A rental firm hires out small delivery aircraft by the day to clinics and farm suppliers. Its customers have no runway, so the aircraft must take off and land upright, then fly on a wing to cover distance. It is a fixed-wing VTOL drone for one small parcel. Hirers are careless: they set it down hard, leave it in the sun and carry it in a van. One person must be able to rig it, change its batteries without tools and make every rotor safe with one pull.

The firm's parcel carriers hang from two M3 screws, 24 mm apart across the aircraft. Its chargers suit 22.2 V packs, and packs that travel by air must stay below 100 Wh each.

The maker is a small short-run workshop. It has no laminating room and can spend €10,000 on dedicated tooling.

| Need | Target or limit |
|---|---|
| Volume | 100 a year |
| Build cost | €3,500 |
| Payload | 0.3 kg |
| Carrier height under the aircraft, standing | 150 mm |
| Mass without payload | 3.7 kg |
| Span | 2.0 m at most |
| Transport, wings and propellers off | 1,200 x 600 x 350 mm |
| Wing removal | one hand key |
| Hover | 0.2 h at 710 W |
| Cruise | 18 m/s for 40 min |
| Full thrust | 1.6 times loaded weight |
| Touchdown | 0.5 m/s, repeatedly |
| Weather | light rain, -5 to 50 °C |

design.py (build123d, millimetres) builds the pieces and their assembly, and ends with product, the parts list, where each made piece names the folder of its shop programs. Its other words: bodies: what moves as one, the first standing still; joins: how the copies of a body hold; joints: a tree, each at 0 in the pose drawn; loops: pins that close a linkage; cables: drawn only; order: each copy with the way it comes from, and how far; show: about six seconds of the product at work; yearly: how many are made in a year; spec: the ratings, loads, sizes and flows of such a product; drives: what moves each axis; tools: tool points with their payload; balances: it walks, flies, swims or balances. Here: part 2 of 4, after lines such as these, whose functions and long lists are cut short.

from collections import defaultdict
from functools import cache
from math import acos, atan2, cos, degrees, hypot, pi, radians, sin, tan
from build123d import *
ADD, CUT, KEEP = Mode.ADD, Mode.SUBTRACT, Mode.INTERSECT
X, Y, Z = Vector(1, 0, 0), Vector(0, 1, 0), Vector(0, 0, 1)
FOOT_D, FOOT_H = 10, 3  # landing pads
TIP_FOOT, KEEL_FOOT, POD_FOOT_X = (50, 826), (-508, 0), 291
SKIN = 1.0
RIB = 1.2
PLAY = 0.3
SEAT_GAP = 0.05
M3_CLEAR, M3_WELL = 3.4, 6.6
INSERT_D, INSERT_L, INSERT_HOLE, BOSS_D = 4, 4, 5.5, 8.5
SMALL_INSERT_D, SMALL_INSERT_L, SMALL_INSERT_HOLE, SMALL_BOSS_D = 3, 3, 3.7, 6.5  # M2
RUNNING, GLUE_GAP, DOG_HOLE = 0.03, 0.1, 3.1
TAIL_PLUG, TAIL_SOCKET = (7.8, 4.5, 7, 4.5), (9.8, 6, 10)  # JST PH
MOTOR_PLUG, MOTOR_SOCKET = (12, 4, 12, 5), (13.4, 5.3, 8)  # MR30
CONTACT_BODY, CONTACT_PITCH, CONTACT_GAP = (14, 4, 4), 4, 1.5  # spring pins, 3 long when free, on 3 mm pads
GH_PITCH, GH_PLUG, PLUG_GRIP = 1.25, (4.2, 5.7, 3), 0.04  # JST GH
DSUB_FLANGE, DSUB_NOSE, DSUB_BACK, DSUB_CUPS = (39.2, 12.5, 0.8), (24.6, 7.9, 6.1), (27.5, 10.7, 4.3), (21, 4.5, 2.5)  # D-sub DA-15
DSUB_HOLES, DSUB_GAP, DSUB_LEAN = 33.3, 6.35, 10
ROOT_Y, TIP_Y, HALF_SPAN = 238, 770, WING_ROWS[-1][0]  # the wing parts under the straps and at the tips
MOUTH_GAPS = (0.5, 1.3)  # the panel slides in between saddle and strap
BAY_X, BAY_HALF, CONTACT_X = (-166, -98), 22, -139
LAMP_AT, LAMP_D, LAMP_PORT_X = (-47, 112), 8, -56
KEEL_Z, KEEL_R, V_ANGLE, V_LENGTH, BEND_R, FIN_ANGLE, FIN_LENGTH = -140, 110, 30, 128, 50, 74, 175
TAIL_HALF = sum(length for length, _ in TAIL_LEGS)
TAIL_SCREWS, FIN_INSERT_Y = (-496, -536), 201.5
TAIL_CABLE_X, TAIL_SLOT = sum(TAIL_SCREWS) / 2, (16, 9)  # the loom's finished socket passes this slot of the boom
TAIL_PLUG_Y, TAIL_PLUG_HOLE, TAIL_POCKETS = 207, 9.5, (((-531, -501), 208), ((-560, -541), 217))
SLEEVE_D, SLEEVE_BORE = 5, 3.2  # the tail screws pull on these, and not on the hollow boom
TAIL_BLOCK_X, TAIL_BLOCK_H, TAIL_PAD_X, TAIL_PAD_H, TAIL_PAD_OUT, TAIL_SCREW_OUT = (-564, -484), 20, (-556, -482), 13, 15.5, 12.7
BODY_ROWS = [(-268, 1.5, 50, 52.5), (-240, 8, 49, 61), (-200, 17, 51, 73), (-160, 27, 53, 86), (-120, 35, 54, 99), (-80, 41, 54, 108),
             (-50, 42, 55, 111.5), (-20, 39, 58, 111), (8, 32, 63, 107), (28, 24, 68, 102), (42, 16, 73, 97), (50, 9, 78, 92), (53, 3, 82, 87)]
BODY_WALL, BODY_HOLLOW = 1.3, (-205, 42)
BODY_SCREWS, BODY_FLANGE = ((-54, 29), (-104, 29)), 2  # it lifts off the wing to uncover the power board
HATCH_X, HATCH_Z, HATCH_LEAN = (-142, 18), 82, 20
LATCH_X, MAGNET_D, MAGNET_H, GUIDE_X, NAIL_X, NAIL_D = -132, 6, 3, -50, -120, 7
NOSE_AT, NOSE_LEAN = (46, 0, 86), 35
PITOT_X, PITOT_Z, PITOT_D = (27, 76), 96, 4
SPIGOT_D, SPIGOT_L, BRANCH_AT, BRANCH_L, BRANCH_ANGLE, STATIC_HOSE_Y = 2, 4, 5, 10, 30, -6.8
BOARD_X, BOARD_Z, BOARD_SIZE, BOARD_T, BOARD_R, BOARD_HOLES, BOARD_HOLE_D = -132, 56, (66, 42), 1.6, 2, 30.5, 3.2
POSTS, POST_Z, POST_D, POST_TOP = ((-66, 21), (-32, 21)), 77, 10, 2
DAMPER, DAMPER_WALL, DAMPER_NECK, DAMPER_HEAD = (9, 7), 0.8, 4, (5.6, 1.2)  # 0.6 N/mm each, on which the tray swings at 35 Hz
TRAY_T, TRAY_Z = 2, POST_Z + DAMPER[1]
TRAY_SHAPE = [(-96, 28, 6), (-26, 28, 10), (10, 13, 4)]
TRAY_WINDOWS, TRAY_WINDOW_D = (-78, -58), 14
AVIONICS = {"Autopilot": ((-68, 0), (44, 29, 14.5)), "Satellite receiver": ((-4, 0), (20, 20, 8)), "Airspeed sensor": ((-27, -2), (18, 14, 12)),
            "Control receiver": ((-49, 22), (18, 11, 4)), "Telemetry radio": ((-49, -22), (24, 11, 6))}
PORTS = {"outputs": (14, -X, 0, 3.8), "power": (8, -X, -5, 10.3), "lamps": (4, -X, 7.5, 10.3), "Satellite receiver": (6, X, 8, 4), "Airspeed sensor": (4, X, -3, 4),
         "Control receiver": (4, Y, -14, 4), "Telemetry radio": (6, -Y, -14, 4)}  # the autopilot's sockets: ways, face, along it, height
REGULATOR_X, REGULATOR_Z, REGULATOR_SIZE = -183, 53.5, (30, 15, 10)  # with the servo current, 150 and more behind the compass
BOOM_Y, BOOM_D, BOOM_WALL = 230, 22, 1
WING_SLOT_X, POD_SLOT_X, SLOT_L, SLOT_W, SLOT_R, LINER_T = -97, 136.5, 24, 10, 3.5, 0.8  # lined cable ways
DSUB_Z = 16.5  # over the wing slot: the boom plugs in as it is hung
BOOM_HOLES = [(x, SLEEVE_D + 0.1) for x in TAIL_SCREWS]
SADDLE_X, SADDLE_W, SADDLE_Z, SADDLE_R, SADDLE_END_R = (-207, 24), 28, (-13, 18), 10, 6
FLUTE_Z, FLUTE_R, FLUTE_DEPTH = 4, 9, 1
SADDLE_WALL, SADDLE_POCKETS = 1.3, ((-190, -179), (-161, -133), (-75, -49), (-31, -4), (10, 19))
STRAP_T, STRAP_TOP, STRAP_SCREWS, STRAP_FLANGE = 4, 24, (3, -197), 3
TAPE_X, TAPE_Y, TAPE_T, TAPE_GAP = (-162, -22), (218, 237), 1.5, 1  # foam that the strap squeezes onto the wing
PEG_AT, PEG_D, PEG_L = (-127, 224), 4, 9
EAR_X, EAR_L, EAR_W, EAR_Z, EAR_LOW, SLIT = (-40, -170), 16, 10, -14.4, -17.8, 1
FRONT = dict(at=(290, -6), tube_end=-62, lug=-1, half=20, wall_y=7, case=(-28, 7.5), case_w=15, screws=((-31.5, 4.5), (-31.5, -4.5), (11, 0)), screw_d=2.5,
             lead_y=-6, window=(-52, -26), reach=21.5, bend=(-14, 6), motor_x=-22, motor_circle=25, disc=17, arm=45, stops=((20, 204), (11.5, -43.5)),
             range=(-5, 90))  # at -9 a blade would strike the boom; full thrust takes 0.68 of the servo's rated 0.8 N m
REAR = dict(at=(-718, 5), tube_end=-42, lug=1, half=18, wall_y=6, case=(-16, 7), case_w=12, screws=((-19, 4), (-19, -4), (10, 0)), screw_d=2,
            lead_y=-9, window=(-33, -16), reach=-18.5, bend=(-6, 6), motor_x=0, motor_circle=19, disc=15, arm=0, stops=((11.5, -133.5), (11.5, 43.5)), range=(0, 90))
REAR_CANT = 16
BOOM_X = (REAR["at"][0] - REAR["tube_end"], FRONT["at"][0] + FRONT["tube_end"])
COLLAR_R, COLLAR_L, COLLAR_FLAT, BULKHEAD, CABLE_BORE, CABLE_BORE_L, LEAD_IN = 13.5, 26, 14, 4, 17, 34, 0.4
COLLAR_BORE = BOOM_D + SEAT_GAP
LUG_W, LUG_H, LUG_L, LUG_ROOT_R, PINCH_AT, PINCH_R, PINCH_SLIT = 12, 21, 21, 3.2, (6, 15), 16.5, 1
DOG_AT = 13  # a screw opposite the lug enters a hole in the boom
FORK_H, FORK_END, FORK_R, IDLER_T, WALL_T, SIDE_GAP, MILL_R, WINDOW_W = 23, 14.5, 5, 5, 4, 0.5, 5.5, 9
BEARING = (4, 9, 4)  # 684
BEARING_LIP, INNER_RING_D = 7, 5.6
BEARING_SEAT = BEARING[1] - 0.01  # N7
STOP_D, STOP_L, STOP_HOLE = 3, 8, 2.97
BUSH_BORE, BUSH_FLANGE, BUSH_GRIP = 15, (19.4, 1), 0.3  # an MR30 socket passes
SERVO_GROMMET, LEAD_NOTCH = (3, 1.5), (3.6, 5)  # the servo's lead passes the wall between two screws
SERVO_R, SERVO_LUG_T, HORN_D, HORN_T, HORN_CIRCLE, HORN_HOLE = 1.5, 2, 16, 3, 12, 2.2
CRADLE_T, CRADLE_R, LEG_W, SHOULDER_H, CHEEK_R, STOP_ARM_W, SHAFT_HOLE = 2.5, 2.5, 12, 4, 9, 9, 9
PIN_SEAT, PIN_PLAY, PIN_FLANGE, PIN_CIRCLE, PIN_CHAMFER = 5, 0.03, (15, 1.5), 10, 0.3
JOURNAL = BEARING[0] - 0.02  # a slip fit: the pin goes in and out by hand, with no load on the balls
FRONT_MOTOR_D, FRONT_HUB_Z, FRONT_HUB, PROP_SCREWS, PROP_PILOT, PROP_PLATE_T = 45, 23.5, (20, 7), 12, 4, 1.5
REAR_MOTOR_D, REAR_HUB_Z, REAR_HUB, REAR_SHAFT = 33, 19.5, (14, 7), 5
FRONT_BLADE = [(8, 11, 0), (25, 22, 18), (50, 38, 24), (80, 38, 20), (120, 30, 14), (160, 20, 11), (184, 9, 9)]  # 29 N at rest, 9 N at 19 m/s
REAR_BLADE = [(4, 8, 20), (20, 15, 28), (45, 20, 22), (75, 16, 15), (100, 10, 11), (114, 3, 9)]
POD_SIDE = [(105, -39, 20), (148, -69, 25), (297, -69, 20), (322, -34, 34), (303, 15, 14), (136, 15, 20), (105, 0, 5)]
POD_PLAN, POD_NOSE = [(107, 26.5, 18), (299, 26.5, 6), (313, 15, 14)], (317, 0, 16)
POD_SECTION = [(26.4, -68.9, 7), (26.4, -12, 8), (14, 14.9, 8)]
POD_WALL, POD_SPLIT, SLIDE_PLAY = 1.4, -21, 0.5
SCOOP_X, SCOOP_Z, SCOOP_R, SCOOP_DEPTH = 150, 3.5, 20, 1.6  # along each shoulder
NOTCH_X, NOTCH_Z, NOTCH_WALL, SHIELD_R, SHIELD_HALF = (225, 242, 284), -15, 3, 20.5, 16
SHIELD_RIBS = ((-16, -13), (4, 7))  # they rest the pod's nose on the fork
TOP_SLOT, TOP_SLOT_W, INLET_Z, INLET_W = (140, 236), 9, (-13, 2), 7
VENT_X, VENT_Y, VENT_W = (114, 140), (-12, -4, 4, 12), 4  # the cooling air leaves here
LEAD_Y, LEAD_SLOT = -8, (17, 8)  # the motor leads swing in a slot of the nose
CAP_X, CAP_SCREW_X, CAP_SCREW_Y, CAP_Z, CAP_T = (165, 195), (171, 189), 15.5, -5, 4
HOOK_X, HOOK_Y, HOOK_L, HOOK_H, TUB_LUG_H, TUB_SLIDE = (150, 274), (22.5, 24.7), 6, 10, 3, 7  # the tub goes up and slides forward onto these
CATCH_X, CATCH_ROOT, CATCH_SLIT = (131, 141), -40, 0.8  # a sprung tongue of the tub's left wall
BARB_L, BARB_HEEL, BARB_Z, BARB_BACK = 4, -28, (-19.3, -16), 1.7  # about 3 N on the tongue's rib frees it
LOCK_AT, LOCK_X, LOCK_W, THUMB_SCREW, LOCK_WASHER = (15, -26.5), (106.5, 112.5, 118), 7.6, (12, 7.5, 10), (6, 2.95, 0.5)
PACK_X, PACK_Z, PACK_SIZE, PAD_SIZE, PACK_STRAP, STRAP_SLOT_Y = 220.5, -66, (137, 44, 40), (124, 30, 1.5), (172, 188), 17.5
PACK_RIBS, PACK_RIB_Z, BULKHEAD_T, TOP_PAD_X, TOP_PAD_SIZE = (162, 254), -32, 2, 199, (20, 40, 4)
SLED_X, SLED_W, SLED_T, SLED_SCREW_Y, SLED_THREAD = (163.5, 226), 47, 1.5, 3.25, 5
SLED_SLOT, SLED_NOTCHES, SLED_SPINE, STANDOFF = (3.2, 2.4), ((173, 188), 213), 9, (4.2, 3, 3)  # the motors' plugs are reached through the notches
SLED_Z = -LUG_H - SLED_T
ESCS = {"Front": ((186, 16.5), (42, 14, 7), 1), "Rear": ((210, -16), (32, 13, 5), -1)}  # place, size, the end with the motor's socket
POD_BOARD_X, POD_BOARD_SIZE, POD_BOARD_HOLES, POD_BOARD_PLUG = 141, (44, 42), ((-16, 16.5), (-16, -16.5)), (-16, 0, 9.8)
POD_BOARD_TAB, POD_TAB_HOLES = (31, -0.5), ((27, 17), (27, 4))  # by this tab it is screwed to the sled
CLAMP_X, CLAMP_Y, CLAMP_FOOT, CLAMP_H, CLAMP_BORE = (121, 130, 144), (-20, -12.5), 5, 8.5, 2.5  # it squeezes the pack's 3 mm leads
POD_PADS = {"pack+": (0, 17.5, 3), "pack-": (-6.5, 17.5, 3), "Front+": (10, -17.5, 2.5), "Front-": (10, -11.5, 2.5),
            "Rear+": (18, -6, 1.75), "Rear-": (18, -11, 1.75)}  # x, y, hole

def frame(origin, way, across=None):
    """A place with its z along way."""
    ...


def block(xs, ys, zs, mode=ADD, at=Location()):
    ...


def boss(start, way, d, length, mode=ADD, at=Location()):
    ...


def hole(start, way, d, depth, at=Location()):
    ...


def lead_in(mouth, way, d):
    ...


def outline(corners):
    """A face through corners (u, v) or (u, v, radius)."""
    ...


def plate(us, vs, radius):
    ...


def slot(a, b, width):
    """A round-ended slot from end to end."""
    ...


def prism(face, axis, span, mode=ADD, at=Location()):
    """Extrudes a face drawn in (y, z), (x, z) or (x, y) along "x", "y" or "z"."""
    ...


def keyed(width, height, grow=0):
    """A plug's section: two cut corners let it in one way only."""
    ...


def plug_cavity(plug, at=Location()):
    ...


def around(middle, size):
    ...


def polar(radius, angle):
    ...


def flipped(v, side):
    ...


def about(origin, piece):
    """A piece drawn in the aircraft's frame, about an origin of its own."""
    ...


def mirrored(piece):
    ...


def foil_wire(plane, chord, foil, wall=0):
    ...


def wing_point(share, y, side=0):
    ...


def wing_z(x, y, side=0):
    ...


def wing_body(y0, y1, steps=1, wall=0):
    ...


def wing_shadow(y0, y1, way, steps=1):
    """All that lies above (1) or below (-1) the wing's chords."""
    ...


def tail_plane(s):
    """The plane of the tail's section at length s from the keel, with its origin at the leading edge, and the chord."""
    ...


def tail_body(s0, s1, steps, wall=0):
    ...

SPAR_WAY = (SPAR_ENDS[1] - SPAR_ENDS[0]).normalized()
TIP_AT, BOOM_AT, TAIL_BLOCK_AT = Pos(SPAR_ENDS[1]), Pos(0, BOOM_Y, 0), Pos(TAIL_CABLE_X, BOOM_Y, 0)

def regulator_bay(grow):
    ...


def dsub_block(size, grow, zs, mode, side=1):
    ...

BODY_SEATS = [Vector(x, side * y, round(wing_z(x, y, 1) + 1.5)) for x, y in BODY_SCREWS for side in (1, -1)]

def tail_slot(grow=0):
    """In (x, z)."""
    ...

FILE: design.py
@cache
def make_tail_block_left():
    with BuildPart() as piece:
        prism(plate(TAIL_BLOCK_X, around(0, TAIL_BLOCK_H), 5), "y", (FIN_INSERT_Y - 4, BOOM_Y - 6.5))
        fin = TAIL_HALF - FIN_LENGTH
        add(Pos(0, SEAT_GAP, 0) * tail_body(fin, fin + 70, 7), mode=CUT)
        block((-20, -140), (0, 20), (-80, 10), CUT, Location(tail_plane(fin)[0]) * Pos(40, 0, 0))
        hole((BOOM_X[0], BOOM_Y, 0), X, BOOM_D, 300)
        prism(tail_slot(-PLAY / 2), "y", around(BOOM_Y - BOOM_D / 2 + BOOM_WALL, 3.5))  # lines the boom's slot
        block(around(TAIL_CABLE_X, TAIL_SOCKET[0] + PLAY), (FIN_INSERT_Y - 5, BOOM_Y), around(0, TAIL_SOCKET[1] + PLAY), CUT)  # it slides on over the socket
        for xs, y in TAIL_POCKETS:  # the front one takes the elevator servo's plug
            prism(plate(xs, around(0, TAIL_BLOCK_H - 4), 3), "y", (FIN_INSERT_Y - 5, y), CUT)
        for x in TAIL_SCREWS:
            hole((x, BOOM_Y, 0), -Y, M3_CLEAR, 40)
            hole((x, BOOM_Y, 0), -Y, SLEEVE_D + PLAY, BOOM_D / 2)
    return about(TAIL_BLOCK_AT, piece.part)


def make_tail_block_right():
    return mirrored(make_tail_block_left())


def make_tail_pad():
    with BuildPart() as pad:
        prism(plate(TAIL_PAD_X, around(0, TAIL_PAD_H), 4), "y", (8, TAIL_PAD_OUT))
        fillet(pad.faces().sort_by(Axis.Y)[-1].edges(), 2)
        hole((BOOM_X[0], 0, 0), X, BOOM_D, 300)
        for x in TAIL_SCREWS:
            hole((x, 0, 0), Y, M3_CLEAR, 20)
            hole((x, 0, 0), Y, SLEEVE_D + PLAY, BOOM_D / 2)
            hole((x, TAIL_SCREW_OUT, 0), Y, M3_WELL - 0.6, 10)
    return pad.part


# ---------------------------------------------------------------- fuselage


@cache
def fuselage_body(wall=0):
    sections = []
    for k, (x, half, bottom, top) in enumerate(BODY_ROWS):
        a, b = BODY_ROWS[max(k - 1, 0)], BODY_ROWS[min(k + 1, len(BODY_ROWS) - 1)]
        inset = min(wall * hypot(1, (b[3] - a[3]) / (b[0] - a[0])), half * 0.6)
        plane = Plane((x, 0, (top + bottom) / 2), x_dir=Y, z_dir=X)
        sections.append(Wire([Edge.make_ellipse(half - inset, (top - bottom) / 2 - inset, plane)]))
    return Solid.make_loft(sections)


def hatch_outline(grow):
    rear = HATCH_X[0] - grow
    return outline([(rear, HATCH_Z), (HATCH_X[1] + grow, HATCH_Z), (HATCH_X[1] + grow, HATCH_Z + 40), (rear - 40 * tan(radians(HATCH_LEAN)), HATCH_Z + 40)])


NOSE_FRAME = frame(NOSE_AT, (cos(radians(NOSE_LEAN)), 0, sin(radians(NOSE_LEAN))), Y)


def make_fuselage():
    under, shadow = wing_body(-ROOT_Y, ROOT_Y, 28), wing_shadow(-60, 60, -1, 6)
    with BuildPart() as room:
        add(fuselage_body(BODY_WALL))
        add(Pos(0.8, 0, BODY_WALL) * under, mode=CUT)
        add(Pos(0.8, 0, 0) * shadow, mode=CUT)
        block((HATCH_X[0] - 4, LATCH_X + 6), (-40, 40), (HATCH_Z - MAGNET_H - 1.5, HATCH_Z + 1), CUT)
        block((-30, 30), (-30, 30), (-2, 30), CUT, NOSE_FRAME)
        for seat in BODY_SEATS:
            boss(seat + Z * BODY_FLANGE, -Z, BOSS_D + 2 * BODY_WALL, 10, CUT)
        block(BODY_HOLLOW, (-50, 50), (40, 120), KEEP)
    with BuildPart() as shell:
        add(fuselage_body())
        add(Pos(SEAT_GAP, 0, 3 * SEAT_GAP) * under, mode=CUT)
        add(shadow, mode=CUT)
        add(room.part, mode=CUT)
        prism(hatch_outline(PLAY), "y", (-60, 60), CUT)
        block((-30, 30), (-30, 30), (0, 30), CUT, NOSE_FRAME)
        prism(plate((BAY_X[0] + 4, BAY_X[1]), (-BAY_HALF, BAY_HALF), 4), "z", (50, HATCH_Z - MAGNET_H - 2), CUT)
        prism(regulator_bay(1), "z", (50, REGULATOR_Z + REGULATOR_SIZE[2] + 5), CUT)
        block((BAY_X[1] - 20, BAY_X[1]), (-BAY_HALF + 4, BAY_HALF - 4), (50, HATCH_Z), CUT)
        hole((LAMP_PORT_X, 0, 60), Z, 16, 20)
        for x, y in POSTS:
            for side in (1, -1):
                hole((x, side * y, 50), Z, POST_D + 2 * PLAY, 30)
        for seat in BODY_SEATS:
            hole(seat, -Z, BOSS_D, 10)
            hole(seat, Z, M3_CLEAR, BODY_FLANGE)
        hole((LATCH_X, 0, HATCH_Z), -Z, MAGNET_D + PLAY, MAGNET_H)
        hole((PITOT_X[0], 0, PITOT_Z), X, PITOT_D + PLAY, 30)
    return shell.part


def make_canopy():
    half, top = max(row[1] for row in BODY_ROWS), 101.5
    with BuildPart() as room:
        add(fuselage_body(BODY_WALL))
        boss((LATCH_X, 0, HATCH_Z - 1), Z, MAGNET_D + 4, 30, CUT)
        block((HATCH_X[1] - 5, HATCH_X[1] + 1), (-5, 5), (top - 1.5, 120), CUT)
        for side in (1, -1):
            block(around(GUIDE_X, 14), (side * (half - 3.6), side * 50), (HATCH_Z - 1, HATCH_Z + 4), CUT)
    with BuildPart() as canopy:
        add(fuselage_body())
        add(room.part, mode=CUT)
        prism(hatch_outline(0), "y", (-60, 60), KEEP)
        block((HATCH_X[1] - 1, HATCH_X[1] + 3.5), (-4, 4), (top - 1.5, top))  # tongue under the nose ring
        for side in (1, -1):
            block(around(GUIDE_X, 12), (side * (half - 3.4), side * (half - 2.1)), (HATCH_Z - 3, HATCH_Z + 1))
        hole((LATCH_X, 0, HATCH_Z), Z, MAGNET_D + PLAY, MAGNET_H)
        hole((NAIL_X, half / 2, HATCH_Z), Y, NAIL_D, half)  # for a fingernail
    return canopy.part


def make_nose_cap():
    with BuildPart() as cap:
        add(fuselage_body())
        block((-30, 30), (-30, 30), (0, 30), KEEP, NOSE_FRAME)
        boss((NOSE_AT[0] - 7, 0, PITOT_Z), X, PITOT_D + 3, 12)
        block((-30, 30), (-30, 30), (0, -30), CUT, NOSE_FRAME)
        hole((PITOT_X[0], 0, PITOT_Z), X, PITOT_D + PLAY, 40)
    return cap.part


def make_avionics_tray():
    with BuildPart() as tray:
        with BuildSketch():
            add(outline(TRAY_SHAPE + [(x, -y, r) for x, y, r in TRAY_SHAPE[::-1]]))
            with Locations(*[(x, side * y) for x, y in POSTS for side in (1, -1)]):
                Circle(DAMPER_NECK / 2, mode=CUT)
            with Locations(*[(x, 0) for x in TRAY_WINDOWS]):
                Circle(TRAY_WINDOW_D / 2, mode=CUT)
        extrude(amount=TRAY_T)
    return tray.part


def make_power_board():
    with BuildPart() as board:
        with BuildSketch():
            RectangleRounded(*BOARD_SIZE, BOARD_R)
            with GridLocations(BOARD_HOLES, BOARD_HOLES, 2, 2):  # the usual 30.5 mm square
                Circle(BOARD_HOLE_D / 2, mode=CUT)
        extrude(amount=BOARD_T)
    return board.part


def pod_board_corners():
    (x, y), (tab_x, tab_y) = (size / 2 for size in POD_BOARD_SIZE), POD_BOARD_TAB
    return [(-x, -y), (x, -y), (x, tab_y), (tab_x, tab_y), (tab_x, y), (-x, y)]


def make_pod_board():
    with BuildPart() as board:
        with BuildSketch():
            add(outline([(*corner, BOARD_R) for corner in pod_board_corners()]))
            with Locations(*POD_BOARD_HOLES, *POD_TAB_HOLES):
                Circle(BOARD_HOLE_D / 2, mode=CUT)
            for x, y, d in POD_PADS.values():
                with Locations((x, y)):
                    Circle(d / 2, mode=CUT)
        extrude(amount=BOARD_T)
    return board.part


# ---------------------------------------------------------------- booms and saddles


def boom_dogs():
    """Holes that clock the front mount, the saddle, and the rear mount of either side: x, and the way out."""
    rear = [(BOOM_X[0] + COLLAR_L - DOG_AT, Vector(0, *polar(1, side * REAR_CANT - 90))) for side in (1, -1)]
    return [(BOOM_X[1] - COLLAR_L + DOG_AT, Z), (STRAP_SCREWS[0], Z), *rear]


def make_boom():
    with BuildPart() as boom:
        with BuildSketch(Plane.YZ.offset(BOOM_X[0])):
            Circle(BOOM_D / 2)
            Circle(BOOM_D / 2 - BOOM_WALL, mode=CUT)
        extrude(amount=BOOM_X[1] - BOOM_X[0])
        for x, way in ((WING_SLOT_X, 1), (POD_SLOT_X, -1)):
            prism(slot_outline(0, x), "z", (0, way * BOOM_D), CUT)
        prism(tail_slot(), "y", (-BOOM_D, BOOM_D), CUT)  # both walls, so that one boom fits either side; the pad covers the outer one
        for x, d in BOOM_HOLES:
            hole((x, -BOOM_D, 0), Y, d, 2 * BOOM_D)
        for x, way in boom_dogs():
            hole((x, 0, 0), way, DOG_HOLE, BOOM_D)
    return boom.part


def slot_outline(grow=0, x=0, y=0):
    return plate(around(x, SLOT_L + 2 * grow), around(y, SLOT_W + 2 * grow), SLOT_R + grow)


def make_slot_liner():
    """Keeps the wires off the edges of a boom's slot."""
    with BuildPart() as liner:
        prism(slot_outline(1), "z", (0, BOOM_D))
        hole((-SLOT_L, 0, 0), X, BOOM_D + SEAT_GAP, 2 * SLOT_L)
        prism(slot_outline(-PLAY / 2), "z", (0, BOOM_D))
        prism(slot_outline(-PLAY / 2 - LINER_T), "z", (0, BOOM_D), CUT)
        hole((-SLOT_L, 0, 0), X, BOOM_D - 2 * BOOM_WALL - 1, 2 * SLOT_L)
        boss((-SLOT_L, 0, 0), X, BOOM_D + 2 * SKIN, 2 * SLOT_L, KEEP)
    return liner.part


SADDLE_Y = around(BOOM_Y, SADDLE_W)
UNDER_STRAP = around(BOOM_Y, SADDLE_W + 10)


def panel_mouth(side):
    """The way of the panel's root along its spar, flared outward: its upper (1) or lower (-1) face, and all on the other side."""
    sections = []
    for y, gap in zip((ROOT_Y - PLAY, SADDLE_Y[1] + 1), MOUTH_GAPS):
        shift = SPAR_WAY * (y - ROOT_Y) / SPAR_WAY.Y + Z * side * gap
        points = [wing_point(u, ROOT_Y, side) + shift + X * gap * (1 - 2 * u) for u in (1 - cos(k * pi / 24) for k in range(13))]
        sides = Wire.make_polygon([points[-1], points[-1] - Z * side * 40, points[0] - Z * side * 40, points[0]], close=False)
        sections.append(Wire([Edge.make_spline(points, parameters=list(range(len(points)))), *sides.edges()]))
    return Solid.make_loft(sections)


def round_ends():
    prism(plate((SADDLE_X[0] - 0.1, SADDLE_X[1] + 0.1), around(BOOM_Y, SADDLE_W + 0.4), SADDLE_END_R), "z", (-60, 60), KEEP)


@cache
def make_saddle_left():
    (y0, y1), (z0, z1) = SADDLE_Y, SADDLE_Z
    with BuildPart() as saddle:
        prism(outline([(y0, z0, SADDLE_R), (y1, z0, SADDLE_R), (y1, z1), (y0, z1)]), "x", SADDLE_X)
        chamfer([e for face in saddle.faces().filter_by(Axis.X) for e in face.edges() if e.center().Z < z1 - 0.1], 1)
        round_ends()
        for y in around(BOOM_Y, SADDLE_W + 2 * (FLUTE_R - FLUTE_DEPTH)):
            hole((SADDLE_X[0], y, FLUTE_Z), X, 2 * FLUTE_R, 300)
        add(Pos(0, 0, -SEAT_GAP) * wing_body(*UNDER_STRAP), mode=CUT)
        add(wing_shadow(*UNDER_STRAP, 1), mode=CUT)
        add(panel_mouth(-1), mode=CUT)
        (p0, p1), floor = around(BOOM_Y, SADDLE_W - 2 * (SADDLE_WALL + FLUTE_DEPTH)), z0 + SADDLE_WALL
        for xs in SADDLE_POCKETS:
            prism(outline([(p0, floor, SADDLE_R - SADDLE_WALL), (p1, floor, SADDLE_R - SADDLE_WALL), (p1, 30), (p0, 30)]), "x", xs, CUT)
        peg_top = wing_z(*PEG_AT, -1) + PEG_L  # it finds the wing before the plug does
        boss((*PEG_AT, 9), Z, PEG_D, peg_top - 11)
        with Locations((*PEG_AT, peg_top - 1)):
            Cone(PEG_D / 2, PEG_D / 4, 2)
        dsub_block(DSUB_FLANGE, 0, (9, DSUB_Z), ADD)
        dsub_block(DSUB_FLANGE, PLAY, (DSUB_Z, 30), CUT)
        for x in around(WING_SLOT_X, DSUB_HOLES):
            hole((x, BOOM_Y, DSUB_Z), -Z, SMALL_INSERT_D, SMALL_INSERT_HOLE)
        for x in EAR_X:
            prism(plate(around(x, EAR_L), (EAR_LOW, z0 + 4), 3), "y", around(BOOM_Y, EAR_W))
            hole((x, BOOM_Y, EAR_Z), Y, 2.8, EAR_W)
            hole((x, BOOM_Y + EAR_W / 2, EAR_Z), Y, 5, 10)
            hole((x, BOOM_Y, EAR_Z), -Y, INSERT_D - 0.5, 2 * EAR_W)
        hole((SADDLE_X[0], BOOM_Y, 0), X, BOOM_D + SEAT_GAP, 300)
        block(SADDLE_X, around(BOOM_Y, SLIT), (-30, 0), CUT)
        dsub_block((DSUB_BACK[0], SLOT_W + 2.3), PLAY, (0, 30), CUT)
        for x in STRAP_SCREWS:
            hole((x, BOOM_Y, z1), -Z, INSERT_D, 10)
    return about(BOOM_AT, saddle.part)


def make_saddle_right():
    return mirrored(make_saddle_left())


@cache
def make_strap_left():
    sections = []
    for y in SADDLE_Y:
        arch = [wing_point(u, y, 1) + Z * STRAP_T + X * max(2 - 8 * u, 0) for u in (0.1, 0.22, 0.36, 0.52, 0.68)]
        ends = [Vector(x, y, z) for x, z in ((SADDLE_X[1], STRAP_TOP - 1.5), (STRAP_SCREWS[0] + 4, STRAP_TOP), (STRAP_SCREWS[1] + 9, STRAP_TOP + (BOOM_Y - y) / 12), (SADDLE_X[0], STRAP_TOP - 0.5))]
        points = ends[:2] + arch + ends[2:]
        feet = [Vector(x, y, SADDLE_Z[1]) for x in SADDLE_X]
        sections.append(Face(Wire([Edge.make_spline(points), *Wire.make_polygon([points[-1], *feet, points[0]], close=False).edges()])))
    with BuildPart() as recess:
        add(Pos(0, 0, TAPE_GAP) * wing_body(*UNDER_STRAP))
        block((TAPE_X[0] - PLAY, TAPE_X[1] + PLAY), (TAPE_Y[0] - PLAY, TAPE_Y[1] + 0.1), (0, 60), KEEP)
    with BuildPart() as strap:
        loft(sections)
        fillet([e for e in strap.edges() if e.length > 200 and e.center().Z > STRAP_TOP], 1.8)
        add(Pos(0, 0, SEAT_GAP) * wing_body(*UNDER_STRAP), mode=CUT)
        add(wing_shadow(*UNDER_STRAP, -1), mode=CUT)
        add(recess.part, mode=CUT)
        add(panel_mouth(1), mode=CUT)
        round_ends()
        for x in STRAP_SCREWS:
            hole((x, BOOM_Y, 10), Z, M3_CLEAR, 20)
            hole((x, BOOM_Y, SADDLE_Z[1] + STRAP_FLANGE), Z, M3_WELL, 20)
    return about(BOOM_AT, strap.part)


def make_strap_right():
    return mirrored(make_strap_left())


# ---------------------------------------------------------------- tilt joints


def boom_height(unit):
    return -unit["at"][1]


def mount_side(unit):
    """The mount seen along its pivot: collar, clamp lug and fork."""
    axis, lug, end = boom_height(unit), unit["lug"], unit["tube_end"]
    mouth, face = end - COLLAR_L, end + BULKHEAD
    corners = [(mouth, axis - lug * COLLAR_FLAT), (mouth, axis + lug * LUG_H), (mouth + LUG_L, axis + lug * LUG_H, 3), (face + 6, lug * FORK_H / 2, MILL_R),
               (FORK_END, lug * FORK_H / 2, FORK_R), (FORK_END, -lug * FORK_H / 2, FORK_R), (face + 9, -lug * FORK_H / 2, MILL_R), (face, axis - lug * COLLAR_FLAT, 3)]
    return outline(corners)


def collar_end(unit):
    """The collar seen along the boom, in (y, z)."""
    axis, lug = boom_height(unit), unit["lug"]
    with BuildSketch() as end:
        with Locations((0, axis)):
            Circle(COLLAR_R)
        with Locations((0, axis + lug * (LUG_H + 1) / 2)):
            Rectangle(LUG_W, LUG_H + 1)
        fillet([v for v in end.vertices() if abs(abs(v.X) - LUG_W / 2) < 0.01 and abs(v.Y - axis) < COLLAR_R], LUG_ROOT_R)
    return end.face()


def idler_face(unit):
    return -unit["half"] + SIDE_GAP


def fork_gap(unit):
    """The room between the idler plate and the servo's wall, in (x, y)."""
    ys, x = (idler_face(unit) + IDLER_T, unit["wall_y"] - WALL_T), unit["tube_end"] + BULKHEAD
    return outline([(x, ys[0], MILL_R), (FORK_END + 8, ys[0]), (FORK_END + 8, ys[1]), (x, ys[1], MILL_R)])

def servo_window(unit):
    """0.4 round the case, with a notch in line with its lead."""
    back, front, half, r = unit["case"][0] - 0.4, unit["case"][1] + 0.4, unit["case_w"] / 2 + 0.4, SERVO_R + 0.4
    notch, floor = LEAD_NOTCH[0] / 2, unit["case"][0] - LEAD_NOTCH[1]
    side = [(floor, notch, notch - 0.2), (back, notch, 0.5), (back, half, r), (front, half, r)]
    return outline(side + [(x, -z, radius) for x, z, radius in side[::-1]])


def pinch_screws(unit):
    return [(unit["tube_end"] - COLLAR_L + x, boom_height(unit) + unit["lug"] * PINCH_R) for x in PINCH_AT]


def dog_seat(unit):
    """Where the screw that clocks a mount bears on its collar."""
    return frame((unit["tube_end"] - COLLAR_L + DOG_AT, 0, boom_height(unit) - unit["lug"] * COLLAR_R), Z * -unit["lug"])


def sled_screws(unit):
    """Under the front mount's lug, between its pinch screws."""
    x = unit["tube_end"] - COLLAR_L + sum(PINCH_AT) / 2
    return [Vector(x, side * SLED_SCREW_Y, boom_height(unit) - LUG_H) for side in (1, -1) if unit is FRONT]


def mount(unit):
    axis, end, idler = boom_height(unit), unit["tube_end"], idler_face(unit)
    mouth, face = end - COLLAR_L, end + BULKHEAD
    with BuildPart() as stock:
        prism(collar_end(unit), "x", (mouth, end))
        block((end, face), (idler, COLLAR_FLAT), (-40, 40))
        block((face, FORK_END), (idler, unit["wall_y"]), (-40, 40))
    with BuildPart() as piece:
        prism(mount_side(unit), "y", (idler, COLLAR_FLAT))
        add(stock.part, mode=KEEP)
        prism(fork_gap(unit), "z", (-40, 40), CUT)
        prism(servo_window(unit), "y", (0, COLLAR_FLAT), CUT)
        prism(slot((unit["window"][0], 0), (unit["window"][1], 0), WINDOW_W), "y", (idler, idler + IDLER_T + 1), CUT)
        hole((mouth, 0, axis), X, COLLAR_BORE, COLLAR_L)
        hole((mouth, 0, axis), X, CABLE_BORE, CABLE_BORE_L)
        lead_in((mouth, 0, axis), X, COLLAR_BORE)
        block((mouth, face + 3), around(0, PINCH_SLIT), (axis, axis + unit["lug"] * 30), CUT)
        for x, z in pinch_screws(unit):
            hole((x, 0, z), Y, M3_CLEAR, LUG_W)
            hole((x, 0, z), -Y, 3, LUG_W)
        hole((0, 0, 1), -Z, 3, COLLAR_R, dog_seat(unit))
        for at in sled_screws(unit):  # M2
            hole(at, Z, 2, SLED_THREAD)
            hole(at, Z, 1.6, SLED_THREAD + 1.5)
        for x, z in unit["screws"]:
            hole((x, 0, z), Y, unit["screw_d"], COLLAR_FLAT)
        hole((0, idler, 0), Y, BEARING_SEAT, BEARING[2])
        lead_in((0, idler, 0), Y, BEARING_SEAT)
        hole((0, idler, 0), Y, BEARING_LIP, IDLER_T)
        for x, z in (polar(*stop) for stop in unit["stops"]):
            hole((x, idler, z), Y, STOP_HOLE, IDLER_T)
    return piece.part


def make_front_mount():
    return mount(FRONT)


def make_rear_mount():
    return mount(REAR)


def cradle_web(unit, half):
    """The motor's platform, in (x, y), out to the bends at y = half."""
    with BuildSketch() as web:
        with Locations((sum(unit["bend"]) / 2, 0)):
            Rectangle(unit["bend"][1] - unit["bend"][0], 2 * half)
        if unit["motor_x"]:
            Polygon((0, -unit["disc"]), (0, unit["disc"]), (unit["motor_x"], unit["disc"]), (unit["motor_x"], -unit["disc"]), align=None)
        with Locations((unit["motor_x"], 0)):
            Circle(unit["disc"])
            Circle(SHAFT_HOLE / 2, mode=CUT)
            with PolarLocations(unit["motor_circle"] / 2, 4, 45):  # the motor's four M3
                Circle(M3_CLEAR / 2, mode=CUT)
    return web.face()


def cradle_cheek(unit, horn, pivot_d=PIN_SEAT):
    """A cheek about the pivot, in (x, z), up to its bend."""
    top = unit["reach"] - CRADLE_R * (1 if unit["reach"] > 0 else -1)
    with BuildSketch() as cheek:
        Circle(CHEEK_R)
        with Locations((0, top / 2)):
            Rectangle(LEG_W, abs(top))
        if unit["arm"]:
            back = unit["bend"][0]  # a shoulder widens the bend, which carries the servo's torque
            add(outline([(0, top), (back, top), (back, top - SHOULDER_H), (0, top - SHOULDER_H + back)]))
            add(slot((-unit["arm"], 0), (0, 0), STOP_ARM_W))
        Circle(pivot_d / 2, mode=CUT)
        if horn:
            with PolarLocations(HORN_CIRCLE / 2, 4, 45):
                Circle(HORN_HOLE / 2, mode=CUT)
    return cheek.face()


def cradle(unit):
    half, reach = unit["half"], unit["reach"]
    up = 1 if reach > 0 else -1
    with BuildPart() as piece:
        prism(cradle_web(unit, half - CRADLE_R), "z", (reach, reach + up * CRADLE_T))
        for side in (1, -1):
            prism(cradle_cheek(unit, side > 0), "y", (side * half, side * (half + CRADLE_T)))
            with BuildSketch(Plane.YZ.offset(unit["bend"][0])):
                with Locations((side * (half - CRADLE_R), reach - up * CRADLE_R)):
                    Circle(CRADLE_R + CRADLE_T)
                    Circle(CRADLE_R, mode=CUT)
                    Rectangle(10, 10, align=[Align.MIN if way > 0 else Align.MAX for way in (side, up)], mode=KEEP)
            extrude(amount=unit["bend"][1] - unit["bend"][0])
        for x in around(0, PIN_CIRCLE):  # M2
            hole((x, -half, 0), -Y, 2, CRADLE_T)
    return piece.part


def make_front_cradle():
    return cradle(FRONT)


def make_rear_cradle():
    return cradle(REAR)


def pin_profile():
    """Radius and z of the pivot pin, from the tip of its journal to its flange, which bears at z = 0. The servo alone sets the cradle sideways."""
    journal, pilot, flange, c = JOURNAL / 2, (PIN_SEAT - PIN_PLAY) / 2, PIN_FLANGE[0] / 2, PIN_CHAMFER
    step, tip = CRADLE_T - 0.2, CRADLE_T + SIDE_GAP + BEARING[2]
    return [(journal - c, tip), (journal, tip - c), (journal, step), (pilot - c, step), (pilot, step - c), (pilot, 0), (flange, 0), (flange, -PIN_FLANGE[1])]


def make_pivot_pin():
    points = pin_profile()
    with BuildPart() as pin:
        with BuildSketch(Plane.XZ):
            add(outline([(0, points[0][1]), *points, (0, points[-1][1])]))
        revolve(axis=Axis.Z)
        for x in around(0, PIN_CIRCLE):
            hole((x, 0, 0), -Z, HORN_HOLE, PIN_FLANGE[1])
    return pin.part


# ---------------------------------------------------------------- pods


@cache
def pod_body(wall=0):
    views = {"y": outline(POD_SIDE), "z": outline(POD_PLAN + [POD_NOSE] + [(x, -y, r) for x, y, r in POD_PLAN[::-1]]),
             "x": outline(POD_SECTION + [(-y, z, r) for y, z, r in POD_SECTION[::-1]])}
    with BuildPart() as pod:
        for axis, view in views.items():
            prism(Face(view.outer_wire().offset_2d(-wall)) if wall else view, axis, (-100, 400), KEEP if axis != "y" else ADD)
    return pod.part


POD_BOARD_FACE = SLED_Z + STANDOFF[2]
POD_BOARD_PLACE = frame((POD_BOARD_X, 0, POD_BOARD_FACE + BOARD_T), -Z, X)  # its parts look down into the tub
POD_RIM = POD_SPLIT + SLIDE_PLAY
PACK_LEADS = [(POD_BOARD_PLACE * Pos(*POD_PADS[name][:2], BOARD_T)).position for name in ("pack+", "pack-")]
CLAMP_SCREW = (PACK_LEADS[0] + PACK_LEADS[1]) / 2 - Z * CLAMP_H / 2


def pod_board_screws(holes=POD_BOARD_HOLES):
    return [tuple((POD_BOARD_PLACE * Pos(x, y)).position) for x, y in holes]


def scoops(wall=0):
    """Cuts the round-ended scoop of each shoulder, or the wall behind it."""
    low, high = (Vector(0, *corner[:2]) for corner in POD_SECTION[1:])
    up = (high - low).normalized()
    centre = low + up * (SCOOP_Z - low.Z) / up.Z + up.cross(X) * (SCOOP_R - SCOOP_DEPTH) + X * SCOOP_X
    r, length = SCOOP_R + wall, NOTCH_X[1] - SCOOP_X
    for side in (1, -1):
        half = Pos(flipped(centre, side)) * outline([(-r, 0), (length, 0), (length, side * r), (-r, side * r, r - 0.1)])
        revolve(half, Axis(flipped(centre, side), X), mode=CUT)


def hook(x, side):
    """A finger that points aft, with a ramp for the tub's lug and a slope that guides its rim."""
    low, top = POD_SPLIT - HOOK_H, POD_SPLIT - TUB_LUG_H
    with BuildPart() as piece:
        prism(outline([(x + HOOK_L, POD_RIM), (x + HOOK_L, low), (x - HOOK_L, low), (x - HOOK_L, top - 1), (x - HOOK_L + 2, top), (x, top), (x, POD_RIM)]), "y", (-30, 30))
        inner, outer = (side * y for y in HOOK_Y)
        prism(outline([(inner, POD_RIM), (inner, low), (inner + side * 0.8, low), (outer, low + 2.8), (outer, POD_RIM)]), "x", around(x, 3 * HOOK_L), KEEP)
    return piece.part


def make_pod_top():
    pivot = (FRONT["at"][0], -40, FRONT["at"][1])
    with BuildPart() as sweep_room:  # where the cradle swings
        block((FRONT["at"][0], 340), (-40, 40), (NOTCH_Z, 40))
        block((NOTCH_X[2] - 1, 340), (-40, 40), (pivot[2], 40))
        boss(pivot, Y, 2 * SHIELD_R, 80, CUT)
    with BuildPart() as shield:
        block((FRONT["at"][0], 340), (-40, 40), (NOTCH_Z - POD_WALL, 40))
        block((NOTCH_X[2] - 1, 340), (-40, 40), (pivot[2], 40))
        boss(pivot, Y, 2 * (SHIELD_R - POD_WALL), 80, CUT)
    with BuildPart() as room:
        add(pod_body(POD_WALL))
        add(shield.part, mode=CUT)
        scoops(POD_WALL)
        block(CAP_X, (-30, 30), (CAP_Z, 20), CUT)
        block((100, POD_PLAN[0][0] + 2), (-30, 30), (-14, 20), CUT)
        for side in (1, -1):  # the rails beside the cradle
            block((NOTCH_X[1] - 8, 340), (side * (POD_SECTION[0][0] - NOTCH_WALL), side * 30), (POD_SPLIT - 1, 0), CUT)
            block((FRONT["at"][0] + CHEEK_R + STOP_D / 2, 340), (side * FRONT["half"], side * 30), (POD_SPLIT - 1, NOTCH_Z), CUT)  # and their gussets into the nose
            for x in HOOK_X:
                block((x - 2, x + HOOK_L + 2), (side * HOOK_Y[0], side * 30), (POD_SPLIT - 1, POD_SPLIT + 4), CUT)
        for x, y, z in pod_board_screws():
            block(around(x, BOSS_D), (y - BOSS_D / 2 * (1 if y > 0 else -1), 2 * y), (z, z + INSERT_HOLE + 2), CUT)
        block((100, LOCK_X[2]), (LOCK_AT[0] - LOCK_W / 2, 30), (POD_SPLIT - 1, -10), CUT)
        block((FRONT["at"][0] + FORK_END + 1, 340), (-30, 30), (POD_SPLIT - 1, NOTCH_Z), CUT)
        rest, clear, low = FORK_H / 2, FORK_END + 2 * PLAY, NOTCH_Z - FRONT["at"][1] - POD_WALL
        for ys in SHIELD_RIBS:
            prism(outline([(0, rest), (clear, rest), (clear, low), (30, low), (30, 30), (0, 30)]), "y", ys, CUT, Pos(pivot[0], 0, pivot[2]))
    with BuildPart() as top:
        add(pod_body())
        scoops()
        add(room.part, mode=CUT)
        block((90, 340), (-40, 40), (-80, POD_RIM), CUT)
        block((CATCH_X[1] - BARB_L - SLIDE_PLAY, CATCH_X[1] + CATCH_SLIT), (HOOK_Y[0], 30), (POD_SPLIT, BARB_Z[1]), CUT)  # the tub's barb springs into this notch
        add(sweep_room.part, mode=CUT)
        prism(outline([(NOTCH_X[0], 20), (NOTCH_X[0], 0, 8), (NOTCH_X[1], NOTCH_Z, 6), (NOTCH_X[2], NOTCH_Z), (NOTCH_X[2], 20)]), "y", (-40, 40), CUT)
        for side in (1, -1):
            block((NOTCH_X[2] - 1, 340), (side * SHIELD_HALF, side * 40), (NOTCH_Z, 40), CUT)
        hole((90, 0, 0), X, BOOM_D + SEAT_GAP, CAP_X[1] - 89)
        block((90, CAP_X[1] + 1), around(0, BOOM_D + SEAT_GAP), (-30, 0), CUT)
        hole((CAP_X[1] + 2, 0, 0), X, 2 * COLLAR_R + 2 * PLAY, NOTCH_X[0] - CAP_X[1])
        prism(slot((TOP_SLOT[0], 0), (TOP_SLOT[1], 0), TOP_SLOT_W), "z", (BOOM_D / 2 + 1.2, 20), CUT)
        prism(slot((0, INLET_Z[0]), (0, INLET_Z[1]), INLET_W), "x", (FRONT["at"][0] + 5, 340), CUT)
        for x in CAP_SCREW_X:
            for side in (1, -1):
                hole((x, side * CAP_SCREW_Y, CAP_Z), Z, INSERT_D, INSERT_HOLE + PLAY)
        prism(slot((NOTCH_X[2] - 10, LEAD_Y), (pivot[0] + LEAD_SLOT[0], LEAD_Y), LEAD_SLOT[1]), "z", (0, 20), CUT)
        for at in pod_board_screws():
            hole(at, Z, INSERT_D, INSERT_HOLE)
        for x in HOOK_X:
            for side in (1, -1):
                add(hook(x, side))
        block(LOCK_X[1:], around(LOCK_AT[0], LOCK_W), (LOCK_AT[1] - LOCK_W / 2, POD_RIM))
        hole((LOCK_X[1], *LOCK_AT), X, INSERT_D, LOCK_X[2] - LOCK_X[1])
    return top.part


def make_pod_tub():
    """The pack's cassette: it hangs on the pod top's four hooks. Its catch snaps in as it slides home, and a captive thumb screw takes up the play."""
    outer, bottom = POD_SECTION[0][:2]
    inner = outer - POD_WALL
    pack_x = around(PACK_X, PACK_SIZE[0] + 1)
    bulkhead = (pack_x[1], pack_x[1] + BULKHEAD_T)
    with BuildPart() as room:
        add(pod_body(POD_WALL))
        for side in (1, -1):
            block((pack_x[0] - 1.5, pack_x[0]), (side * 15, side * 30), (-80, -42), CUT)
            for x in PACK_RIBS:
                block(around(x, 2 * RIB), (side * (PACK_SIZE[1] / 2 + PLAY), side * 30), (-80, PACK_RIB_Z), CUT)
            for x in HOOK_X:
                block((x - HOOK_L - SLIDE_PLAY, x - SLIDE_PLAY), (side * HOOK_Y[0], side * 30), (POD_SPLIT - TUB_LUG_H, 0), CUT)
        block(bulkhead, (-30, 30), (-80, 0), CUT)
    with BuildPart() as tub:
        add(pod_body())
        boss((POD_FOOT_X, 0, bottom), Z, FOOT_D + 2, 5)
        add(room.part, mode=CUT)
        block((90, 340), (-40, 40), (POD_SPLIT, 40), CUT)
        for side in (1, -1):
            for x in HOOK_X:  # the rim's lead-in for the hook
                prism(outline([(side * (inner - 0.4), POD_SPLIT - 2), (side * (inner + 0.6), POD_SPLIT), (side * (inner - 0.4), POD_SPLIT)]), "x", (x, x + HOOK_L + TUB_SLIDE + 2), CUT)
            block((PACK_STRAP[0] - 0.5, PACK_STRAP[1] + 0.5), (side * STRAP_SLOT_Y, side * (STRAP_SLOT_Y + 1.5)), (-80, PACK_Z), CUT)
        for ys in ((idler_face(FRONT), idler_face(FRONT) + IDLER_T), (FRONT["wall_y"] - WALL_T, FRONT["wall_y"])):  # a hard landing passes from the pad into the fork, past the pack
            block(bulkhead, ys, (POD_SPLIT, FRONT["at"][1] - FORK_H / 2 - SLIDE_PLAY))
        for x in (CATCH_X[0] - CATCH_SLIT / 2, CATCH_X[1] + CATCH_SLIT / 2):
            prism(slot((x, CATCH_ROOT), (x, POD_SPLIT + 2), CATCH_SLIT), "y", (inner - 1, 30), CUT)
        heel, back = BARB_HEEL, inner - BARB_BACK
        barb = [(inner, heel), (outer, heel), (outer, BARB_Z[0]), (inner - 2 * PLAY, BARB_Z[1]), (back, BARB_Z[1]), (back, POD_SPLIT - 3)]
        prism(outline(barb), "x", (CATCH_X[1] - BARB_L, CATCH_X[1]))  # its slope leads in upward; the face that holds is square
        prism(outline([(outer, heel + 2), (outer + 1, heel + 3), (outer + 1, POD_SPLIT - 2), (outer, POD_SPLIT - 1)]), "x", CATCH_X)  # for the thumb
        half, top = (BOOM_D - PLAY) / 2, -BOOM_D / 2 - SLIDE_PLAY
        prism(outline([(-half, POD_SPLIT - 1), (half, POD_SPLIT - 1), (half, POD_SPLIT), (half - 2, top), (2 - half, top), (-half, POD_SPLIT)]), "x", (POD_PLAN[0][0], POD_PLAN[0][0] + POD_WALL))
        for y in VENT_Y:
            prism(slot((VENT_X[0], y), (VENT_X[1], y), VENT_W), "z", (-80, -38), CUT)
        boss((LOCK_X[0], *LOCK_AT), X, LOCK_WASHER[0] + 4, LOCK_X[1] - LOCK_X[0])
        hole((LOCK_X[0], *LOCK_AT), X, M3_CLEAR, 10)
        hole((LOCK_X[1], *LOCK_AT), -X, LOCK_WASHER[0] + 0.6, 1.5)
    return tub.part


def sled_holes():
    return [(at.X + FRONT["at"][0], at.Y) for at in sled_screws(FRONT)]


def make_controller_sled():
    """Carries the pod board and both speed controllers as one unit in the pod's air stream, and leads their heat into the mount and the boom."""
    (back, front), (rear_notch, front_notch), half = SLED_X, SLED_NOTCHES, SLED_W / 2
    corners = [(back, -half), (rear_notch[0], -half), (rear_notch[0], -SLED_SPINE), (rear_notch[1], -SLED_SPINE), (rear_notch[1], -half), (front, -half),
               (front, SLED_SPINE), (front_notch, SLED_SPINE), (front_notch, half), (back, half)]
    with BuildPart() as sled:
        with BuildSketch():
            add(outline([(*corner, 2) for corner in corners]))
            with Locations(*sled_holes()):
                SlotOverall(*SLED_SLOT, mode=CUT)
            with Locations(*[at[:2] for at in pod_board_screws(POD_TAB_HOLES)]):
                Circle(STANDOFF[0] / 2, mode=CUT)
        extrude(amount=SLED_T)
    return sled.part


def lead_grooves():
    for at in PACK_LEADS:
        hole(at, -Z, CLAMP_BORE, CLAMP_H)
        lead_in(at - Z * CLAMP_H, Z, CLAMP_BORE)
    hole((CLAMP_SCREW.X, CLAMP_Y[0], CLAMP_SCREW.Z), Y, HORN_HOLE, 10)


def make_lead_clamp():
    """Its foot lies under a screw of the pod board, so that a pull on the pack's leads goes into the pod top and not into their solder."""
    with BuildPart() as clamp:
        prism(plate((CLAMP_X[0], CLAMP_X[2]), CLAMP_Y, 1), "z", (POD_BOARD_FACE - CLAMP_H, POD_BOARD_FACE))
        block(CLAMP_X[:2], CLAMP_Y, (POD_BOARD_FACE - CLAMP_H, POD_BOARD_FACE - CLAMP_FOOT), CUT)
        block((CLAMP_X[1] + 1, CLAMP_X[2]), (CLAMP_Y[0], CLAMP_SCREW.Y), (POD_BOARD_FACE - CLAMP_H, POD_BOARD_FACE), CUT)
        lead_grooves()
        hole((CLAMP_SCREW.X, CLAMP_Y[1], CLAMP_SCREW.Z), -Y, SMALL_INSERT_D, SMALL_INSERT_HOLE)
        hole(pod_board_screws()[0], -Z, M3_CLEAR, 10)
    return clamp.part


def make_lead_bar():
    with BuildPart() as bar:
        block((CLAMP_X[1] + 1 + PLAY, CLAMP_X[2]), (CLAMP_Y[0], CLAMP_SCREW.Y), (POD_BOARD_FACE - CLAMP_H, POD_BOARD_FACE - PLAY))
        lead_grooves()
    return bar.part


def make_pod_cap():
    with BuildPart() as cap:
        prism(plate(CAP_X, around(0, 2 * CAP_SCREW_Y + 9), 3), "z", (CAP_Z - SLIT - CAP_T, CAP_Z - SLIT))
        boss((CAP_X[0], 0, 0), X, BOOM_D + 6, CAP_X[1] - CAP_X[0])
        block(CAP_X, (-30, 30), (CAP_Z - SLIT, 30), CUT)
        hole((CAP_X[0], 0, 0), X, BOOM_D + SEAT_GAP, 40)
        for x in CAP_SCREW_X:
            for side in (1, -1):
                hole((x, side * CAP_SCREW_Y, 0), -Z, M3_CLEAR, 20)
    return cap.part


def foam_pad(length, width, thickness):
    with BuildPart() as pad:
        with BuildSketch():
            RectangleRounded(length, width, 3)
        extrude(amount=thickness)
    return pad.part


def make_pack_pad():
    return foam_pad(*PAD_SIZE)


def make_top_pad():
    """Stuck under the sled, it keeps heat and screw heads from the pack, and presses the cassette down onto its hooks."""
    return foam_pad(*TOP_PAD_SIZE)


# ---------------------------------------------------------------- bought parts

SOCKET_HEADS = {2: (3.8, 1.5), 2.5: (4.5, 2), 3: (5.5, 2.5)}  # ISO 4762: head diameter, key


def key_socket(top, across, depth):
    extrude(Pos(0, 0, top) * Face(Wire.make_polygon([polar(across / 2 / cos(pi / 6), 60 * k) for k in range(6)])), amount=depth, dir=-Z, mode=CUT)


def make_cap_screw(d, length):
    with BuildPart() as screw:
        boss((0, 0, 0), Z, SOCKET_HEADS[d][0], d)
        chamfer(screw.edges().sort_by(Axis.Z)[-1], d / 12)
        boss((0, 0, 0), -Z, d, length)
        key_socket(d, SOCKET_HEADS[d][1], 0.55 * d)
    return screw.part


def make_button_screw(length):
    with BuildPart() as screw:
        with BuildSketch(Plane.XZ):
            with BuildLine():
                Polyline((1.3, 1.65), (0, 1.65), (0, -length), (1.5, -length), (1.5, 0), (2.85, 0), (2.85, 0.25))
                RadiusArc((2.85, 0.25), (1.3, 1.65), -2.6)
            make_face()
        revolve(axis=Axis.Z)
        key_socket(1.65, 2, 1)
    return screw.part


def make_pan_screw(d, length, head, height):
    with BuildPart() as screw:
        boss((0, 0, 0), Z, head, height)
        fillet(screw.edges().sort_by(Axis.Z)[-1], 0.8)
        boss((0, 0, 0), -Z, d, length)
        block((-1.1, 1.1), (-0.25, 0.25), (height - 0.9, height), CUT)
        block((-0.25, 0.25), (-1.1, 1.1), (height - 0.9, height), CUT)
    return screw.part


def make_ring(outer, bore, length):
    with BuildPart() as ring:
        with BuildSketch():
            Circle(outer / 2)
            if bore:
                Circle(bore / 2, mode=CUT)
        extrude(amount=length)
    return ring.part


def make_insert(d, length=INSERT_L):
    with BuildPart() as insert:
        boss((0, 0, 0), -Z, d + 1, length)
        hole((0, 0, 0), -Z, d, length)
    return insert.part


def make_cable_bush():
    with BuildPart() as bush:
        boss((0, 0, 0), Z, *BUSH_FLANGE)
        boss((0, 0, 0), -Z, CABLE_BORE + BUSH_GRIP, BULKHEAD)
        hole((0, 0, -BULKHEAD), Z, BUSH_BORE, 2 * BULKHEAD)
    return bush.part


def make_landing_pad():
    with BuildPart() as pad:
        boss((0, 0, 0), -Z, FOOT_D, FOOT_H)
    return pad.part


@cache
def make_strap_tape_left():
    """As stuck in the strap's recess, before the wing squeezes it."""
    with BuildPart() as tape:
        add(Pos(0, 0, TAPE_GAP) * wing_body(*UNDER_STRAP))
        block(TAPE_X, TAPE_Y, (0, 60), KEEP)
        add(Pos(0, 0, TAPE_GAP - TAPE_T) * wing_body(*UNDER_STRAP), mode=CUT)
    return about(BOOM_AT, tape.part)


def make_strap_tape_right():
    return mirrored(make_strap_tape_left())


def make_lock_nut():
    with BuildPart() as nut:
        with BuildSketch():
            RegularPolygon(4, 6, major_radius=False)
        extrude(amount=4.7)
        with Locations((0, 0, 4.7)):
            Cone(3.75, 3.2, 1.5, align=(Align.CENTER, Align.CENTER, Align.MIN))
        hole((0, 0, 0), Z, REAR_SHAFT, 7)
    return nut.part


def make_case(size, radius=1.5):
    """A potted or shrink-wrapped unit that stands on z = 0."""
    with BuildPart() as case:
        extrude(plate(around(0, size[0]), around(0, size[1]), radius), amount=size[2])
        chamfer(case.faces().sort_by(Axis.Z)[-1].edges(), 0.6)
    return case.part


def make_plug(size):
    """It goes in toward -z, past the mouth at z = 0."""
    with BuildPart() as plug:
        prism(keyed(*size[:2], PLUG_GRIP), "z", (-size[3], size[2] - size[3]))
    return plug.part


def make_socket(size, plug):
    with BuildPart() as socket:
        block(around(0, size[0]), around(0, size[1]), (-size[2], 0))
        plug_cavity(plug)
    return socket.part


def make_contacts(d, height):
    """A block of three pads or spring pins, as pressed; its back is z = 0."""
    with BuildPart() as piece:
        block(around(0, CONTACT_BODY[0]), around(0, CONTACT_BODY[1]), (0, CONTACT_BODY[2] - 0.2))
        for k in (-1, 0, 1):
            boss((k * CONTACT_PITCH, 0, 0), Z, d, CONTACT_BODY[2] + height)
    return piece.part


def gh_plug(ways):
    return ((ways + 1) * GH_PITCH, *GH_PLUG)


def port_place(name):
    _, way, along, z = PORTS[name]
    length, width, _ = AVIONICS["Autopilot"][1]
    return frame((way.X * length / 2 + abs(way.Y) * along, way.Y * width / 2 + abs(way.X) * along, z), way, way.cross(Z))


def make_autopilot():
    with BuildPart() as case:
        add(make_case(AVIONICS["Autopilot"][1]))
        for name, (ways, *_) in PORTS.items():
            plug_cavity(gh_plug(ways), port_place(name))
    return case.part


def make_airspeed_sensor():
    (_, y), size = AVIONICS["Airspeed sensor"]
    with BuildPart() as case:
        add(make_case(size))
        for hose in (0, STATIC_HOSE_Y):
            port = (size[0] / 2 - 1, hose - y, PITOT_Z - TRAY_Z - TRAY_T)
            boss(port, X, SPIGOT_D, SPIGOT_L + 1)
            hole(port, X, SPIGOT_D / 2, SPIGOT_L + 1)
    return case.part


def motor_socket(end):
    _, size, way = ESCS[end]
    return frame((way * (size[0] / 2 + MOTOR_SOCKET[2]), 0, MOTOR_SOCKET[1] / 2), X * way, Y)


def make_speed_controller(end):
    with BuildPart() as case:
        add(make_case(ESCS[end][1]))
        block(around(0, MOTOR_SOCKET[0]), around(0, MOTOR_SOCKET[1]), (-MOTOR_SOCKET[2] - 2, 0), at=motor_socket(end))
        plug_cavity(MOTOR_PLUG, motor_socket(end))
    return case.part


def make_dsub(male):
    """The back of its flange is z = 0, and it mates toward +z."""
    def nose(grow):
        w, h = (DSUB_NOSE[0] + grow) / 2, (DSUB_NOSE[1] + grow) / 2
        narrow, radius = w - 2 * h * tan(radians(DSUB_LEAN)), 2.5 + grow / 2
        return outline([(-w, h, radius), (-narrow, -h, radius), (narrow, -h, radius), (w, h, radius)])

    face = DSUB_FLANGE[2]
    with BuildPart() as piece:
        for size, zs in ((DSUB_FLANGE, (0, face)), (DSUB_BACK, (-DSUB_BACK[2], 0)), (DSUB_CUPS, (-DSUB_BACK[2] - DSUB_CUPS[2], 0))):
            prism(plate(around(0, size[0]), around(0, size[1]), 1), "z", zs)
        prism(nose(1 if male else PLUG_GRIP), "z", (face, face + DSUB_NOSE[2]))
        if male:
            prism(nose(0), "z", (face, face + DSUB_NOSE[2]), CUT)
        for x in around(0, DSUB_HOLES):
            hole((x, 0, 0), Z, 3, face)
    return piece.part


def make_thumb_screw():
    head, height, length = THUMB_SCREW
    with BuildPart() as screw:
        boss((0, 0, height), -Z, head, height / 3)
        chamfer(screw.edges().filter_by(GeomType.CIRCLE), 0.3)
        boss((0, 0, -length), Z, 3, length)
        boss((0, 0, 0), Z, head / 2, height - 1)
    return screw.part


def stator(base_d, circle, core_d, core_z, teeth, shaft_d):
    with BuildPart() as piece:
        boss((0, 0, 0), Z, base_d, 2.5)
        boss((0, 0, 0), Z, circle + 6, 4.5)
        boss((0, 0, 0), Z, 12, core_z[1] + 1)
        with BuildSketch(Plane.XY.offset(core_z[0])):
            Circle(core_d / 2)
            with PolarLocations(core_d / 2 - 2, teeth):
                Rectangle(8, 1, mode=CUT)
        extrude(amount=core_z[1] - core_z[0])
        hole((0, 0, 0), Z, shaft_d + 0.1, 30)
        for k in range(4):
            hole((*polar(circle / 2, 45 + 90 * k), 0), Z, 3, 4.5)
    return piece.part


def make_front_stator():
    return stator(FRONT_MOTOR_D, FRONT["motor_circle"], 40, (6, 14), 18, PROP_PILOT)


def make_front_magnet_ring():
    with BuildPart() as ring:
        boss((0, 0, 3), Z, FRONT_MOTOR_D, 14)
        hole((0, 0, 3), Z, 40.6, 14)
    return ring.part


def make_front_bell():
    with BuildPart() as bell:
        boss((0, 0, 17), Z, FRONT_MOTOR_D, 2)
        chamfer(bell.edges().sort_by(Axis.Z)[-1], 1)
        boss((0, 0, 17), Z, FRONT_HUB[0] - 2, FRONT_HUB_Z - 17)
        boss((0, 0, 0.3), Z, PROP_PILOT, FRONT_HUB_Z + 3)
        boss((0, 0, 15.1), Z, 7, 2)
        for k in range(6):
            hole((*polar(15.5, 30 + 60 * k), 16), Z, 6, 4)
        for side in (1, -1):
            hole((side * PROP_SCREWS / 2, 0, FRONT_HUB_Z), -Z, 3, 5)
    return bell.part


def make_rear_stator():
    return stator(27, REAR["motor_circle"], 28, (7, 15), 12, PROP_PILOT)


def make_rear_bell():
    with BuildPart() as bell:
        boss((0, 0, 6), Z, REAR_MOTOR_D, REAR_HUB_Z - 7)
        chamfer(bell.edges().sort_by(Axis.Z)[-1], 1.5)
        hole((0, 0, 6), Z, 28.6, 10.1)
        boss((0, 0, 17), Z, REAR_HUB[0] - 2, REAR_HUB_Z - 17)
        boss((0, 0, 0.3), Z, PROP_PILOT, 17)
        boss((0, 0, REAR_HUB_Z), Z, REAR_SHAFT, 14.5)
        for k in range(6):
            hole((*polar(10.5, 60 * k), 15), Z, 4.5, 5)
    return bell.part


def propeller(rows, hub, blades, hand, holes):
    """hand 1: it blows toward -z when it turns anticlockwise about z."""
    sections = []
    for radius, chord, twist in rows:
        forward = Vector(0, cos(radians(twist)), sin(radians(twist)))
        plane = Plane(Vector(radius, 0, hub[1] / 2) + forward * 0.42 * chord, x_dir=forward, z_dir=X)
        sections.append(foil_wire(plane, chord, (0.3 if radius < 10 else 0.07, 0.03, 0)))
    blade = Solid.make_loft(sections)
    with BuildPart() as prop:
        boss((0, 0, 0), Z, *hub)
        with PolarLocations(0, blades):
            add(blade if hand > 0 else blade.mirror(Plane.XZ))
        for x, d in holes:
            hole((x, 0, -1), Z, d, hub[1] + 2)
    return prop.part


FRONT_PROP_HOLES = [(0, PROP_PILOT + 0.05), (PROP_SCREWS / 2, 3.2), (-PROP_SCREWS / 2, 3.2)]


def make_front_propeller(hand):
    return propeller(FRONT_BLADE, FRONT_HUB, 2, hand, FRONT_PROP_HOLES)


def make_rear_propeller(hand):
    return propeller(REAR_BLADE, REAR_HUB, 3, hand, [(0, REAR_SHAFT + 0.05)])
